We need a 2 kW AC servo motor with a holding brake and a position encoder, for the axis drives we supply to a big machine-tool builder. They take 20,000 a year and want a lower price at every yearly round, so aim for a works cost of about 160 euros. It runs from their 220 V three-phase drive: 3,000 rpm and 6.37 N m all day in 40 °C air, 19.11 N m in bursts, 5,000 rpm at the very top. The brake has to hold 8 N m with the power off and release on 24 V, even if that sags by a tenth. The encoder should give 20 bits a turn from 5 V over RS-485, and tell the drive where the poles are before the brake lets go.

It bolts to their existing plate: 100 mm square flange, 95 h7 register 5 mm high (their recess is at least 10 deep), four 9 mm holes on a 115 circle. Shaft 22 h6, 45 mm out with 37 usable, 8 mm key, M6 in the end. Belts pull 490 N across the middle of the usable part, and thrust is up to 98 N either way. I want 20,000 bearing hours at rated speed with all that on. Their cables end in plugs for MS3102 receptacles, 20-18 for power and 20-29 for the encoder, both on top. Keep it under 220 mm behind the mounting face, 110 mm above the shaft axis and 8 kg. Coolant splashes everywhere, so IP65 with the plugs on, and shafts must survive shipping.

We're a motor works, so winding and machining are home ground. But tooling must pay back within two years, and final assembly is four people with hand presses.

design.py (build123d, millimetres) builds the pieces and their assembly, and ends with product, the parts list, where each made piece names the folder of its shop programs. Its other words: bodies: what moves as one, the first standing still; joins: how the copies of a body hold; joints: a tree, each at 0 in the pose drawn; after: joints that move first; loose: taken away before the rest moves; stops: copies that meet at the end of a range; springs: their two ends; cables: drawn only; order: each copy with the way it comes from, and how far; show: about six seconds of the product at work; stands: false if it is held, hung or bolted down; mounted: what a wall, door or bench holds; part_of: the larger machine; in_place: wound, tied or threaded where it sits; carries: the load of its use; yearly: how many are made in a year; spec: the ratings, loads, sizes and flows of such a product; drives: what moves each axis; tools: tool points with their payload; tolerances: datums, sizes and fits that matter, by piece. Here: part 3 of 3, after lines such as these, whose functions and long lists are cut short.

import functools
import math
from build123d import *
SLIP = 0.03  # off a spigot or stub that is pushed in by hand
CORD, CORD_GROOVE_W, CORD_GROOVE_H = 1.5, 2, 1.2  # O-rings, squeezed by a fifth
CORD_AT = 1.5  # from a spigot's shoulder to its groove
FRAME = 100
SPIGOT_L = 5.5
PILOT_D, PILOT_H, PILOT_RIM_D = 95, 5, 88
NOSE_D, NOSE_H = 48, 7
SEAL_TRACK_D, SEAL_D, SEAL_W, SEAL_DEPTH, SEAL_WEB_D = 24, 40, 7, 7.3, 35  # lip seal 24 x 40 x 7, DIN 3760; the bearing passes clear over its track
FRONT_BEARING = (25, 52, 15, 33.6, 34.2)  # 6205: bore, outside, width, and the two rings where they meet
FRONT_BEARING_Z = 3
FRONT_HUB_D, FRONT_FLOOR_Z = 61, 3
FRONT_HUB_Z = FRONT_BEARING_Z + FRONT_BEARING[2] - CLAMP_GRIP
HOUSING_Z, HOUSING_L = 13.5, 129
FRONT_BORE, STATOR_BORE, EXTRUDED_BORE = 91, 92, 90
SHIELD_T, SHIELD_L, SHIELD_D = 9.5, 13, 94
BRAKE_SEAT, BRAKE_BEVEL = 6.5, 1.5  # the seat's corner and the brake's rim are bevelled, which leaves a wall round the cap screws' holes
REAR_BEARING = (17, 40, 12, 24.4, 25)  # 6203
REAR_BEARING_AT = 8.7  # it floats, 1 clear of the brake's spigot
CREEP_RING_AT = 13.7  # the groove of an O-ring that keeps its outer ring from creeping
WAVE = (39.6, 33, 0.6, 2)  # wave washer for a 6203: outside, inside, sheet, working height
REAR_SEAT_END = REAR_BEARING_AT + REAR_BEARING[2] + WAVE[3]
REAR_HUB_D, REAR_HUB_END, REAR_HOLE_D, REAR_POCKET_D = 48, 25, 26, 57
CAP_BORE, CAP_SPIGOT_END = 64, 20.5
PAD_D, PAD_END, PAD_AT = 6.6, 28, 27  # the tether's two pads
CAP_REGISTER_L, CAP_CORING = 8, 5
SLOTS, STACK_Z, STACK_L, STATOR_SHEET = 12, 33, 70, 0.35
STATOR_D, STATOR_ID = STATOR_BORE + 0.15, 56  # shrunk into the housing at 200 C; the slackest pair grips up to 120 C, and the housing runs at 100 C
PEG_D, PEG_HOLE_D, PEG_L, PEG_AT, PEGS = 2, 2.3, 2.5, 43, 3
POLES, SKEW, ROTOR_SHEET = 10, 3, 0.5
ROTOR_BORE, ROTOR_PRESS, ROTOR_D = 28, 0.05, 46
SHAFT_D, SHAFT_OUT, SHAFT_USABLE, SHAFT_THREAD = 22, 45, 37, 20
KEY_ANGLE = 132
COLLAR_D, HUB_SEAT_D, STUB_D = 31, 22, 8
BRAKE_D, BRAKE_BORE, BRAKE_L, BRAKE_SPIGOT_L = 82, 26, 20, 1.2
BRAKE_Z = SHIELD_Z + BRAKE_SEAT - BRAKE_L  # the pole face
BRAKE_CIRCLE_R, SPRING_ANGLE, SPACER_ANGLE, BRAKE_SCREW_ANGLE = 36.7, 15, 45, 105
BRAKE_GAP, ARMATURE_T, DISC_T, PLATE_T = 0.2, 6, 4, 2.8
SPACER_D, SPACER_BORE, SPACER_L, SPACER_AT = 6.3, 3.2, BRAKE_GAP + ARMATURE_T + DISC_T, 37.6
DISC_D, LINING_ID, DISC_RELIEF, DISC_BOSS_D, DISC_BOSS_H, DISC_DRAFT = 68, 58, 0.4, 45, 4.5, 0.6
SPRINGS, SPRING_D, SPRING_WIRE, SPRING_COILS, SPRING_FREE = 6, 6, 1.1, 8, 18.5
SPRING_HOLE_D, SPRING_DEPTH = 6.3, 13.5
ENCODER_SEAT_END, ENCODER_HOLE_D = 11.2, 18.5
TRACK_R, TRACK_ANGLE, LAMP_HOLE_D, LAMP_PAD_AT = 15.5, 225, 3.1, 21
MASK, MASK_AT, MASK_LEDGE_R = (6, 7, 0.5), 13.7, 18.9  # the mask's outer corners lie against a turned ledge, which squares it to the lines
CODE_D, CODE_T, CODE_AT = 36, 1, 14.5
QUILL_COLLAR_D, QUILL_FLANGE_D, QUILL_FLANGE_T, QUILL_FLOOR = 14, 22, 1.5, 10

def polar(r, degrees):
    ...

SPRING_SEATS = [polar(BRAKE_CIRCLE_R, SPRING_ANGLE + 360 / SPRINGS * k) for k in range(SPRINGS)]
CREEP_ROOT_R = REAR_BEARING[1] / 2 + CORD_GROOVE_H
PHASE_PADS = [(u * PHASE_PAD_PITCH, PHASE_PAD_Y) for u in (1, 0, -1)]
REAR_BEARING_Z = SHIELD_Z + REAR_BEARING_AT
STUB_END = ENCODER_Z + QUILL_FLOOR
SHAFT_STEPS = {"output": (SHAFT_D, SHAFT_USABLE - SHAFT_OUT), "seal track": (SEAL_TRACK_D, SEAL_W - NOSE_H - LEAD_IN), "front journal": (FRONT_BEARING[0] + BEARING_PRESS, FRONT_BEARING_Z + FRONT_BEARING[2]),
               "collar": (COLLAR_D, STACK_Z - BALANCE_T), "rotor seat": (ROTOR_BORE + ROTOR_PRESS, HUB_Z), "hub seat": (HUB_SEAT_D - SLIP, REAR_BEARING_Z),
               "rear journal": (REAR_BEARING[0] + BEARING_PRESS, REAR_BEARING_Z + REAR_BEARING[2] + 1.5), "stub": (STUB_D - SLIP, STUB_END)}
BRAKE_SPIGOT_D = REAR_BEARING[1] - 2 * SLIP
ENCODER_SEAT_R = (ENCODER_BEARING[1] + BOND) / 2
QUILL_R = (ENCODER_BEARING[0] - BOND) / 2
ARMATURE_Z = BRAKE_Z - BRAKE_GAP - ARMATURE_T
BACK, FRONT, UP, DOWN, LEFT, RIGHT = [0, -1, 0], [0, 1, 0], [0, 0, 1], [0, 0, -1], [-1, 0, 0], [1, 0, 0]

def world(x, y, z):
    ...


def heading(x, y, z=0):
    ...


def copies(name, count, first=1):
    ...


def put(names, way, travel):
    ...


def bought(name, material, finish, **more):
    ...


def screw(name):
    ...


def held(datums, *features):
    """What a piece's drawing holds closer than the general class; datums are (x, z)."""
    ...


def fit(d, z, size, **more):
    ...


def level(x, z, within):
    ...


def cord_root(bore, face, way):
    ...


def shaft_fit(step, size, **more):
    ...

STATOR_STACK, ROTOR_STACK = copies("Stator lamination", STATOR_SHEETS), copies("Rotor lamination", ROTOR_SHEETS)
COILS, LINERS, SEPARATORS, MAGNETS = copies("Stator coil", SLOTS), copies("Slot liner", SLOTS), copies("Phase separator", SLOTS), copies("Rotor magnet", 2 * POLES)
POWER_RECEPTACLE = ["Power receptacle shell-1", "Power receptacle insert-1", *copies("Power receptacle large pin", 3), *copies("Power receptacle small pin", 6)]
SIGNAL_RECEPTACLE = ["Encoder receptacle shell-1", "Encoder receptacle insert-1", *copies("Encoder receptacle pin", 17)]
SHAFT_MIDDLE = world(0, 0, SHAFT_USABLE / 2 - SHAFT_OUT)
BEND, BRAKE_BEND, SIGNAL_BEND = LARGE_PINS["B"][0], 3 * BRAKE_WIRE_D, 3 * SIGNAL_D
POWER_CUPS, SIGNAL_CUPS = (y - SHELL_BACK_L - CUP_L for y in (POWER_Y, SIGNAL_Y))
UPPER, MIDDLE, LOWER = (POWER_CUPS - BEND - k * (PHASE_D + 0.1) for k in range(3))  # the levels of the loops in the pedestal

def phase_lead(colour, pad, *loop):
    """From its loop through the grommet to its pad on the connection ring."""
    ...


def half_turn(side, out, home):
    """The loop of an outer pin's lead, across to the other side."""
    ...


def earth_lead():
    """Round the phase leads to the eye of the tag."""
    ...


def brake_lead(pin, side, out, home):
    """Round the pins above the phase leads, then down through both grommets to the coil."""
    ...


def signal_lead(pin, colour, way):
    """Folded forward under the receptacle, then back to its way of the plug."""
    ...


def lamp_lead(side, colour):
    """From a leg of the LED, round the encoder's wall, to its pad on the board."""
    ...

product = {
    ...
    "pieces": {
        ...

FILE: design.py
        "Encoder circlip": bought("shaft circlip DIN 471 12 x 1, groove 11.5 x 1.1", "spring steel", "blackened spring steel", grams=0.5),
        "Shaft key": bought("parallel key DIN6885 A 8 x 7 x 32, steel C45", "steel C45", "bright steel"),
        "Hub key": bought("parallel key DIN6885 A 6 x 6 x 12, steel C45", "steel C45", "bright steel"),
        "Stator key": bought("parallel key DIN6885 A 5 x 5 x 16, steel C45", "steel C45", "bright steel"),
        "Earth washer": bought("spring lock washer M4, DIN 7980, square section, 4.1 x 7 x 1.2", "zinc steel", "zinc steel", grams=0.2),
        "Earth tag": bought("solder tag M4, tail bent up 45 deg", "brass, tinned", "tinned", grams=0.15),
        "Shield screw, thread lock": screw("ISO4762 M5x16"),
        "Cap screw, thread lock": screw("ISO4762 M3x8"),
        "Pedestal screw, thread lock": screw("ISO4762 M3x8"),
        "Receptacle screw, thread lock": screw("ISO4762 M3x8"),
        "Clamp screw, thread lock": screw("ISO4762 M3x8"),
        "Brake screw, thread lock": screw("ISO7380 M4x10"),
        "Plate screw, thread lock": screw("ISO10642 M3x18"),
        "Encoder screw, thread lock": screw("ISO4762 M3x12"),
        "Board screw, thread lock": screw("ISO4762 M2x6"),
        "Tether screw, thread lock": screw("ISO7380 M3x6"),
        "Earth screw": {"bought": "ISO4762 M4x6"},
    },
    "bodies": {  # the friction disc turns with the rotor, but floats along its hub when the brake opens
        "frame": ["Housing-1"],
        "rotor": ["Shaft-1", *ROTOR_STACK, *MAGNETS, *copies("Balance ring", 2), "Rotor wrap-1", "Shaft key-1", "Front bearing inner ring-1", "Bearing circlip-1", "Rear bearing inner ring-1",
                  "Brake hub-1", "Hub key-1", "Hub circlip-1", "Friction disc-1", "Encoder hub-1", *copies("Encoder bearing inner ring", 2), "Encoder circlip-1", "Code disc-1", "Encoder screw, thread lock-1"],
        "armature": ["Brake armature-1"],
        "protector": ["Shaft protector-1"],
    },
    "joins": [
        *[[a, b, "glue"] for stack in (STATOR_STACK, ROTOR_STACK) for a, b in zip(stack, stack[1:])],  # bonding varnish on the strip
        *[[name, "Housing-1", "press"] for name in STATOR_STACK],  # the stack is shrunk into the heated housing
        *[[name, "Shaft-1", "press"] for name in ROTOR_STACK + copies("Balance ring", 2)],
        *[[name, f"Balance ring-{k // POLES + 1}", "glue"] for k, name in enumerate(MAGNETS)],  # the bond that holds them lies on the stack; only their ends lie on the rings
        *[["Rotor wrap-1", name, "glue"] for name in copies("Balance ring", 2)],  # it cures on the magnets' crowns as well
        ["Bearing circlip-1", "Shaft-1", "snap"], ["Hub circlip-1", "Shaft-1", "snap"], ["Encoder circlip-1", "Encoder hub-1", "snap"],
        *[[name, "Stator potting-1", "glue"] for name in COILS + copies("End insulator", 2) + ["Housing-1", "Connection ring-1"]],
        *[[name, coil_name, "glue"] for names in (LINERS, SEPARATORS) for name, coil_name in zip(names, COILS)],  # by the potting resin, which soaks the slots
        *[[name, "Connection ring-1", "solder"] for name in COILS],
        ["Front bearing inner ring-1", "Shaft-1", "press"], ["Rear bearing inner ring-1", "Shaft-1", "press"],
        ["Shaft key-1", "Shaft-1", "press"], ["Stator key-1", "Housing-1", "press"],  # transition fits, tapped in; the potting runs along the notch and seals the stator key
        ["Oil seal-1", "Front flange-1", "press"], ["Brake grommet-1", "Brake body-1", "press"], ["Lead grommet-1", "Housing-1", "press"],  # sold oversize, drawn as fitted
        ["Brake coil-1", "Brake bobbin-1", "linked"], ["Brake bobbin-1", "Brake body-1", "glue"],  # the epoxy fills the pocket round the coil
        *[[name, "Encoder hub-1", "glue"] for name in copies("Encoder bearing inner ring", 2)],  # cured with 10 N on the front ring, which closes toward the other and preloads the pair
        *[[name, "Encoder body-1", "glue"] for name in copies("Encoder bearing outer ring", 2)],
        ["Code disc-1", "Encoder hub-1", "glue"], ["Encoder mask-1", "Encoder body-1", "glue"], ["Encoder LED-1", "Encoder body-1", "glue"],
        ["Encoder socket-1", "Encoder board-1", "solder"], ["Encoder plug-1", "Encoder socket-1", "press"],  # the plug holds by its friction lock and pulls out by hand
        ["Rating label-1", "Housing-1", "glue"], ["Caution label-1", "Encoder cap-1", "glue"],
    ],
    "joints": [
        {"name": "shaft", "type": "hinge", "on": "frame", "moves": "rotor", "at": world(0, 0, 0), "axis": FRONT, "after": {"brake": BRAKE_GAP}},
        {"name": "brake", "type": "slide", "on": "frame", "moves": "armature", "at": world(0, 0, ARMATURE_Z), "axis": BACK, "range": [0, BRAKE_GAP]},
        {"name": "protector", "type": "slide", "on": "rotor", "moves": "protector", "at": world(0, 0, -SHAFT_OUT), "axis": FRONT, "range": [0, 60], "loose": True},
    ],
    "stops": [{"joint": "brake", "at": 0, "between": ["Brake armature-1", "Friction disc-1"]}, {"joint": "brake", "at": BRAKE_GAP, "between": ["Brake armature-1", "Brake body-1"]}],
    "springs": [{"copy": name, "from": ["armature", world(x, y, BRAKE_Z - BRAKE_GAP)], "to": ["frame", world(x, y, BRAKE_Z + SPRING_DEPTH)]}
                for name, (x, y) in zip(copies("Brake spring", SPRINGS), SPRING_SEATS)],
    "drives": [{"joint": "shaft", "by": ["Stator coil-1", "Rotor magnet-1"], "rated": 6.37, "peak": 19.11, "speed": 30000, "brake": True}],
    "tools": [{"on": "Shaft-1", "at": SHAFT_MIDDLE, "payload_kg": 50}],  # a motor has no payload: this is the shaft's rated side load of 490 N
    # Rails, all from the cabinet. 220 V three-phase from the servo drive, 12.05 A rated and 36.15 A peak: pins F, I, B, three 2 mm2 leads, connection ring, coils.
    # The breaker lies in the cabinet, and the drive guards against overload. Earth: pin E to the tag on the housing, and on by the screws and bare seats to each cover.
    # 24 V, 0.78 A, through the drive's brake relay, which the stop circuit drops: pins G, H to the brake coil.
    # 5 V, 0.1 A from the drive: pins S, R to the encoder board, which feeds the LED; RS-485 data on A, B; shield on L.
    # At power-up the encoder sends the poles' sector from its U V W tracks, so the drive has torque before the brake opens.
    "cables": [
        phase_lead("red", PHASE_PADS[0], *half_turn(-1, FRONT, BACK)),
        phase_lead("white", PHASE_PADS[1], (0, POWER_CUPS, 0, DOWN), (BEND, UPPER, 0, RIGHT), (2 * BEND, (UPPER + MIDDLE) / 2, -BEND, FRONT), (BEND, MIDDLE, -2 * BEND, LEFT), (0, MIDDLE, -BEND, BACK)),
        phase_lead("black", PHASE_PADS[2], *half_turn(1, BACK, FRONT)),
        earth_lead(), brake_lead("G", -1, LEFT, RIGHT), brake_lead("H", 1, RIGHT, LEFT),
        *[signal_lead(pin, colour, way) for way, (pin, colour) in enumerate((("L", "grey"), ("S", "red"), ("A", "blue"), ("R", "black"), ("B", "purple")))],
        lamp_lead(-1, "red"), lamp_lead(1, "black"),
    ],
    "order": [
        {"put": ["Housing-1"]},
        {"group": "stator", "steps": [
            {"put": STATOR_STACK[:1]}, *[put(name, BACK, 1) for name in STATOR_STACK[1:]], put(LINERS, BACK, 80), put("End insulator-1", FRONT, 10), put("End insulator-2", BACK, 10),
            *[{"put": [name], "in_place": "wound"} for name in COILS], put(SEPARATORS, BACK, 90),
            put("Connection ring-1", BACK, 6)]},  # threaded on the tails, soldered and tested in the open
        put("@stator", BACK, 125), put("Stator key-1", UP, 10), put("Lead grommet-1", UP, 8),
        {"put": ["Stator potting-1"], "in_place": "poured"},
        {"group": "drive end", "steps": [
            {"put": ["Front flange-1"]}, put(["Front bearing inner ring-1", "Front bearing outer ring-1"], BACK, 25), put("Bearing clamp-1", BACK, 5), put(copies("Clamp screw, thread lock", 4), BACK, 12),
            put("Flange O-ring-1", BACK, 10)]},
        put("@drive end", FRONT, 25), put(copies("Shield screw, thread lock", 4), FRONT, 25),
        {"group": "brake coil", "steps": [{"put": ["Brake bobbin-1"]}, {"put": ["Brake coil-1"], "in_place": "wound"}]},
        {"group": "brake", "steps": [
            {"put": ["Brake body-1"]}, put("@brake coil", FRONT, 18), put("Brake grommet-1", UP, 10), put(copies("Brake spring", SPRINGS), FRONT, 15), put(copies("Brake spacer", 3), FRONT, 5),
            put("Brake armature-1", FRONT, 12), put("Friction disc-1", FRONT, 8), put("Brake plate-1", FRONT, 8), put(copies("Plate screw, thread lock", 3), FRONT, 20)]},
        {"group": "rotor core", "steps": [{"put": ROTOR_STACK[:1]}, *[put(name, BACK, 1) for name in ROTOR_STACK[1:]]]},
        {"group": "rotor", "steps": [
            {"put": ["Shaft-1"]}, put("Balance ring-1", BACK, 155), put("@rotor core", BACK, 155), put("Balance ring-2", BACK, 85),
            *[put(name, heading(*polar(1, KEY_ANGLE + SKEW * (k // POLES) + 360 / POLES * k)), 15) for k, name in enumerate(MAGNETS)],
            {"put": ["Rotor wrap-1"], "in_place": "wound"},
            put("Hub key-1", heading(*polar(1, KEY_ANGLE)), 25), put("Brake hub-1", BACK, 75), put("Hub circlip-1", BACK, 65),
            put("@brake", BACK, 70),  # shut on its centred disc; the shaft is turned until the hub enters
            put(["Rear bearing inner ring-1", "Rear bearing outer ring-1"], BACK, 32)]},  # pressed by its inner ring, with the bare shaft standing on the anvil
        # The ram bears on the rear journal's end; a sleeve through the seal's seat guides the tip and backs the front bearing's inner ring.
        put("@rotor", BACK, 195),  # the brake's leads are drawn out through the grommet as it goes in
        put("Bearing circlip-1", FRONT, 50), put("Oil seal-1", FRONT, 50),
        {"group": "rear end", "steps": [{"put": ["Rear shield-1"]}, put("Wave washer-1", FRONT, 30), put("Bearing O-ring-1", FRONT, 22), put("Shield O-ring-1", FRONT, 10), put("Cap O-ring-1", BACK, 15)]},
        put("@rear end", BACK, 50),  # it slides over the bearing, along two guide studs that stand in the brake's threads
        put(copies("Shield screw, thread lock", 4, 5), BACK, 25), put(copies("Sealing washer", 3), BACK, 15), put(copies("Brake screw, thread lock", 3), BACK, 25),
        put("Earth tag-1", UP, 5), put("Earth washer-1", UP, 8), put("Earth screw-1", UP, 12),
        put("Pedestal gasket-1", UP, 10), put("Pedestal-1", UP, 12), put(copies("Pedestal screw, thread lock", 4), UP, 35),
        put("Receptacle gasket-1", UP, 5), put(POWER_RECEPTACLE, UP, 18), put(copies("Receptacle screw, thread lock", 4), UP, 30),
        {"group": "code wheel", "steps": [{"put": ["Encoder hub-1"]}, put("Code disc-1", BACK, 5)]},
        {"group": "board", "steps": [{"put": ["Encoder board-1"]}, put("Encoder socket-1", BACK, 5)]},
        {"group": "encoder", "steps": [
            {"put": ["Encoder body-1"]}, put(["Encoder bearing inner ring-2", "Encoder bearing outer ring-2"], FRONT, 15), put("Encoder spacer-1", FRONT, 10),
            put(["Encoder bearing inner ring-1", "Encoder bearing outer ring-1"], FRONT, 10),
            put("Encoder LED-1", FRONT, 15), put("Encoder mask-1", BACK, 6), put("@code wheel", BACK, 20), put("Encoder circlip-1", FRONT, 5),
            put("@board", BACK, 5), put(copies("Board screw, thread lock", 3), BACK, 15), put("Encoder tether-1", FRONT, 5), put(copies("Tether screw, thread lock", 2), FRONT, 10)]},
        put("@encoder", BACK, 15), put("Encoder screw, thread lock-1", BACK, 22), put(copies("Tether screw, thread lock", 2, 3), BACK, 35),
        {"group": "cap", "steps": [{"put": ["Encoder cap-1"]}, put("Receptacle gasket-2", UP, 5), put(SIGNAL_RECEPTACLE, UP, 18), put(copies("Receptacle screw, thread lock", 4, 5), UP, 30)]},
        put("Encoder plug-1", UP, 15), put("@cap", BACK, 40), put(copies("Cap screw, thread lock", 3), BACK, 50),
        put("Shaft key-1", heading(*polar(1, KEY_ANGLE)), 10), put("Shaft protector-1", FRONT, 45), put("Rating label-1", UP, 5), put("Caution label-1", BACK, 5),
    ],
    "show": [{"move": {"protector": 60}, "seconds": 1}, {"move": {"brake": BRAKE_GAP}, "seconds": 0.3}, {"move": {"shaft": 1080}, "seconds": 2.2}, {"move": {"shaft": 990}, "seconds": 0.6},
             {"move": {"shaft": 0}, "seconds": 2}, {"move": {"brake": 0}, "seconds": 0.3}],
    "carries": [{"on": ["Shaft-1"], "newtons": 490}],

    "tolerances": {
        # The flange's two faces, the housing's length, the shaft's shoulders and the shield's seats set the rear bearing's float within 0.3.
        "Front flange": held([(FRAME / 2 - 1, 0), (PILOT_D / 2, -PILOT_H / 2)], fit(PILOT_D, -PILOT_H / 2, "h7"), fit(FRONT_BEARING[1], FRONT_BEARING_Z + 5, "H7", position=0.04, ra=0.8),
                             fit(FRONT_BORE - SLIP, HOUSING_Z + CORD_AT / 2, "h7", position=0.04), cord_root(FRONT_BORE, HOUSING_Z, 1), fit(SEAL_D, -NOSE_H / 2, "H8", ra=1.6),
                             level(FRAME / 2 - 2, HOUSING_Z, 0.04), level(FRONT_BEARING[1] / 2 - 1.5, FRONT_BEARING_Z, 0.03), level(FRONT_HUB_D / 2 - 2, FRONT_HUB_Z, 0.03)),
        "Housing": held([(FRAME / 2 - 2, 0), (STATOR_BORE / 2, HOUSING_L / 2)], fit(STATOR_BORE, HOUSING_L / 2, "H6", ra=1.6), fit(FRONT_BORE, SPIGOT_L, "H7", position=0.03), level(FRAME / 2 - 2, HOUSING_L, 0.05)),
        "Rear shield": held([(FRAME / 2 - 2, 0), ((STATOR_BORE - SLIP) / 2, -CORD_AT / 2)], fit(STATOR_BORE - SLIP, -CORD_AT / 2, "h7"), cord_root(STATOR_BORE, 0, -1),
                            fit(REAR_BEARING[1], REAR_BEARING_AT + 2, "H6", position=0.03, ra=0.8), fit(2 * CREEP_ROOT_R, CREEP_RING_AT + CORD_GROOVE_W / 2, "H9"),
                            fit(CAP_BORE - SLIP, SHIELD_L + CORD_AT / 2, "h7"), cord_root(CAP_BORE, SHIELD_L, 1),
                            level(REAR_HUB_D / 2 - 2, BRAKE_SEAT, 0.05), level(WAVE[1] / 2, REAR_SEAT_END, 0.05), level(PAD_AT + 2.4, PAD_END, 0.05)),
        "Encoder cap": held([(SHIELD_D / 2 - 1, 0), (CAP_BORE / 2, CAP_REGISTER_L / 2)], fit(CAP_BORE, CAP_REGISTER_L / 2, "H8")),
        "Shaft": held([(1 - COLLAR_D / 2, FRONT_BEARING_Z + FRONT_BEARING[2]), (-SHAFT_STEPS["front journal"][0] / 2, FRONT_BEARING_Z + 5)],
                      shaft_fit("output", "h6", position=0.02), shaft_fit("seal track", "h9", ra=0.4), shaft_fit("front journal", "h5", ra=0.4), shaft_fit("rotor seat", "h6"), shaft_fit("hub seat", "h7"),
                      shaft_fit("rear journal", "h5", position=0.02, ra=0.4), shaft_fit("stub", "h6", position=0.02), level(HUB_SEAT_D / 2 - 1.2, REAR_BEARING_Z, 0.05), level(STUB_D / 2 - 1.2, STUB_END, 0.1)),
        "Rotor lamination": held([(ROTOR_D / 2 - 3, 0)], fit(ROTOR_BORE, ROTOR_SHEET / 2, [-0.04, 0.025])),  # 0.01 to 0.09 tight on the shaft; the slackest carries over 100 N m
        "Stator lamination": held([(-PEG_AT, 0)], fit(STATOR_D, STATOR_SHEET / 2, [-0.02, 0.08])),  # 0.11 to 0.23 tight in the housing
        "Brake body": held([(BRAKE_CIRCLE_R, BRAKE_L), (BRAKE_SPIGOT_D / 2, BRAKE_L + 0.5)], fit(BRAKE_SPIGOT_D, BRAKE_L + 0.5, "h8")),
        **{name: held([(r, 0)], level(r, high, 0.01))  # these three are ground or faced in sets, and give the brake's gap
           for name, r, high in (("Brake spacer", (SPACER_D + SPACER_BORE) / 4, SPACER_L), ("Brake armature", LINING_ID / 2, ARMATURE_T), ("Friction disc", (DISC_D + LINING_ID) / 4, DISC_T))},
        # The body's shoulder and pad, and the hub's collar and disc seat, keep the disc 0.3 from the mask within 0.1.
        "Encoder body": held([(ENCODER_HOLE_D / 2 + 0.6, ENCODER_SEAT_END), (ENCODER_SEAT_R, ENCODER_SEAT_END / 2)], fit(2 * ENCODER_SEAT_R, ENCODER_SEAT_END / 2, "H7"),
                             {"at": [*polar(TRACK_R + LAMP_HOLE_D / 2 + 1, TRACK_ANGLE), MASK_AT], "place": 0.03}),
        "Encoder hub": held([(QUILL_COLLAR_D / 2 - 0.4, ENCODER_SEAT_END), (QUILL_R, ENCODER_SEAT_END / 2)], fit(2 * QUILL_R, ENCODER_SEAT_END / 2, "h7"), fit(STUB_D, QUILL_FLOOR / 2, "H7", position=0.02),
                            level(QUILL_FLANGE_D / 2 - 2, CODE_AT, 0.03), level(STUB_D / 2 - 1, QUILL_FLOOR, 0.05)),
    },
    "stands": False, "mounted": ["Front flange-1"], "part_of": "machine axis",
    "spec": {"grams": 7200, "volts": 220, "watts": 2000, "ip": 65, "rpm": 3000, "mates": [["Front flange-1", "PCD 115"], ["Shaft-1", "M6"]],
             "loads": [{"on": "Shaft-1", "newtons": 490, "way": DOWN, "at": SHAFT_MIDDLE}, {"on": "Shaft-1", "newtons": 98, "way": BACK, "at": world(0, 0, -SHAFT_OUT)}, {"joint": "shaft", "newton_metres": 19.11}]},
}
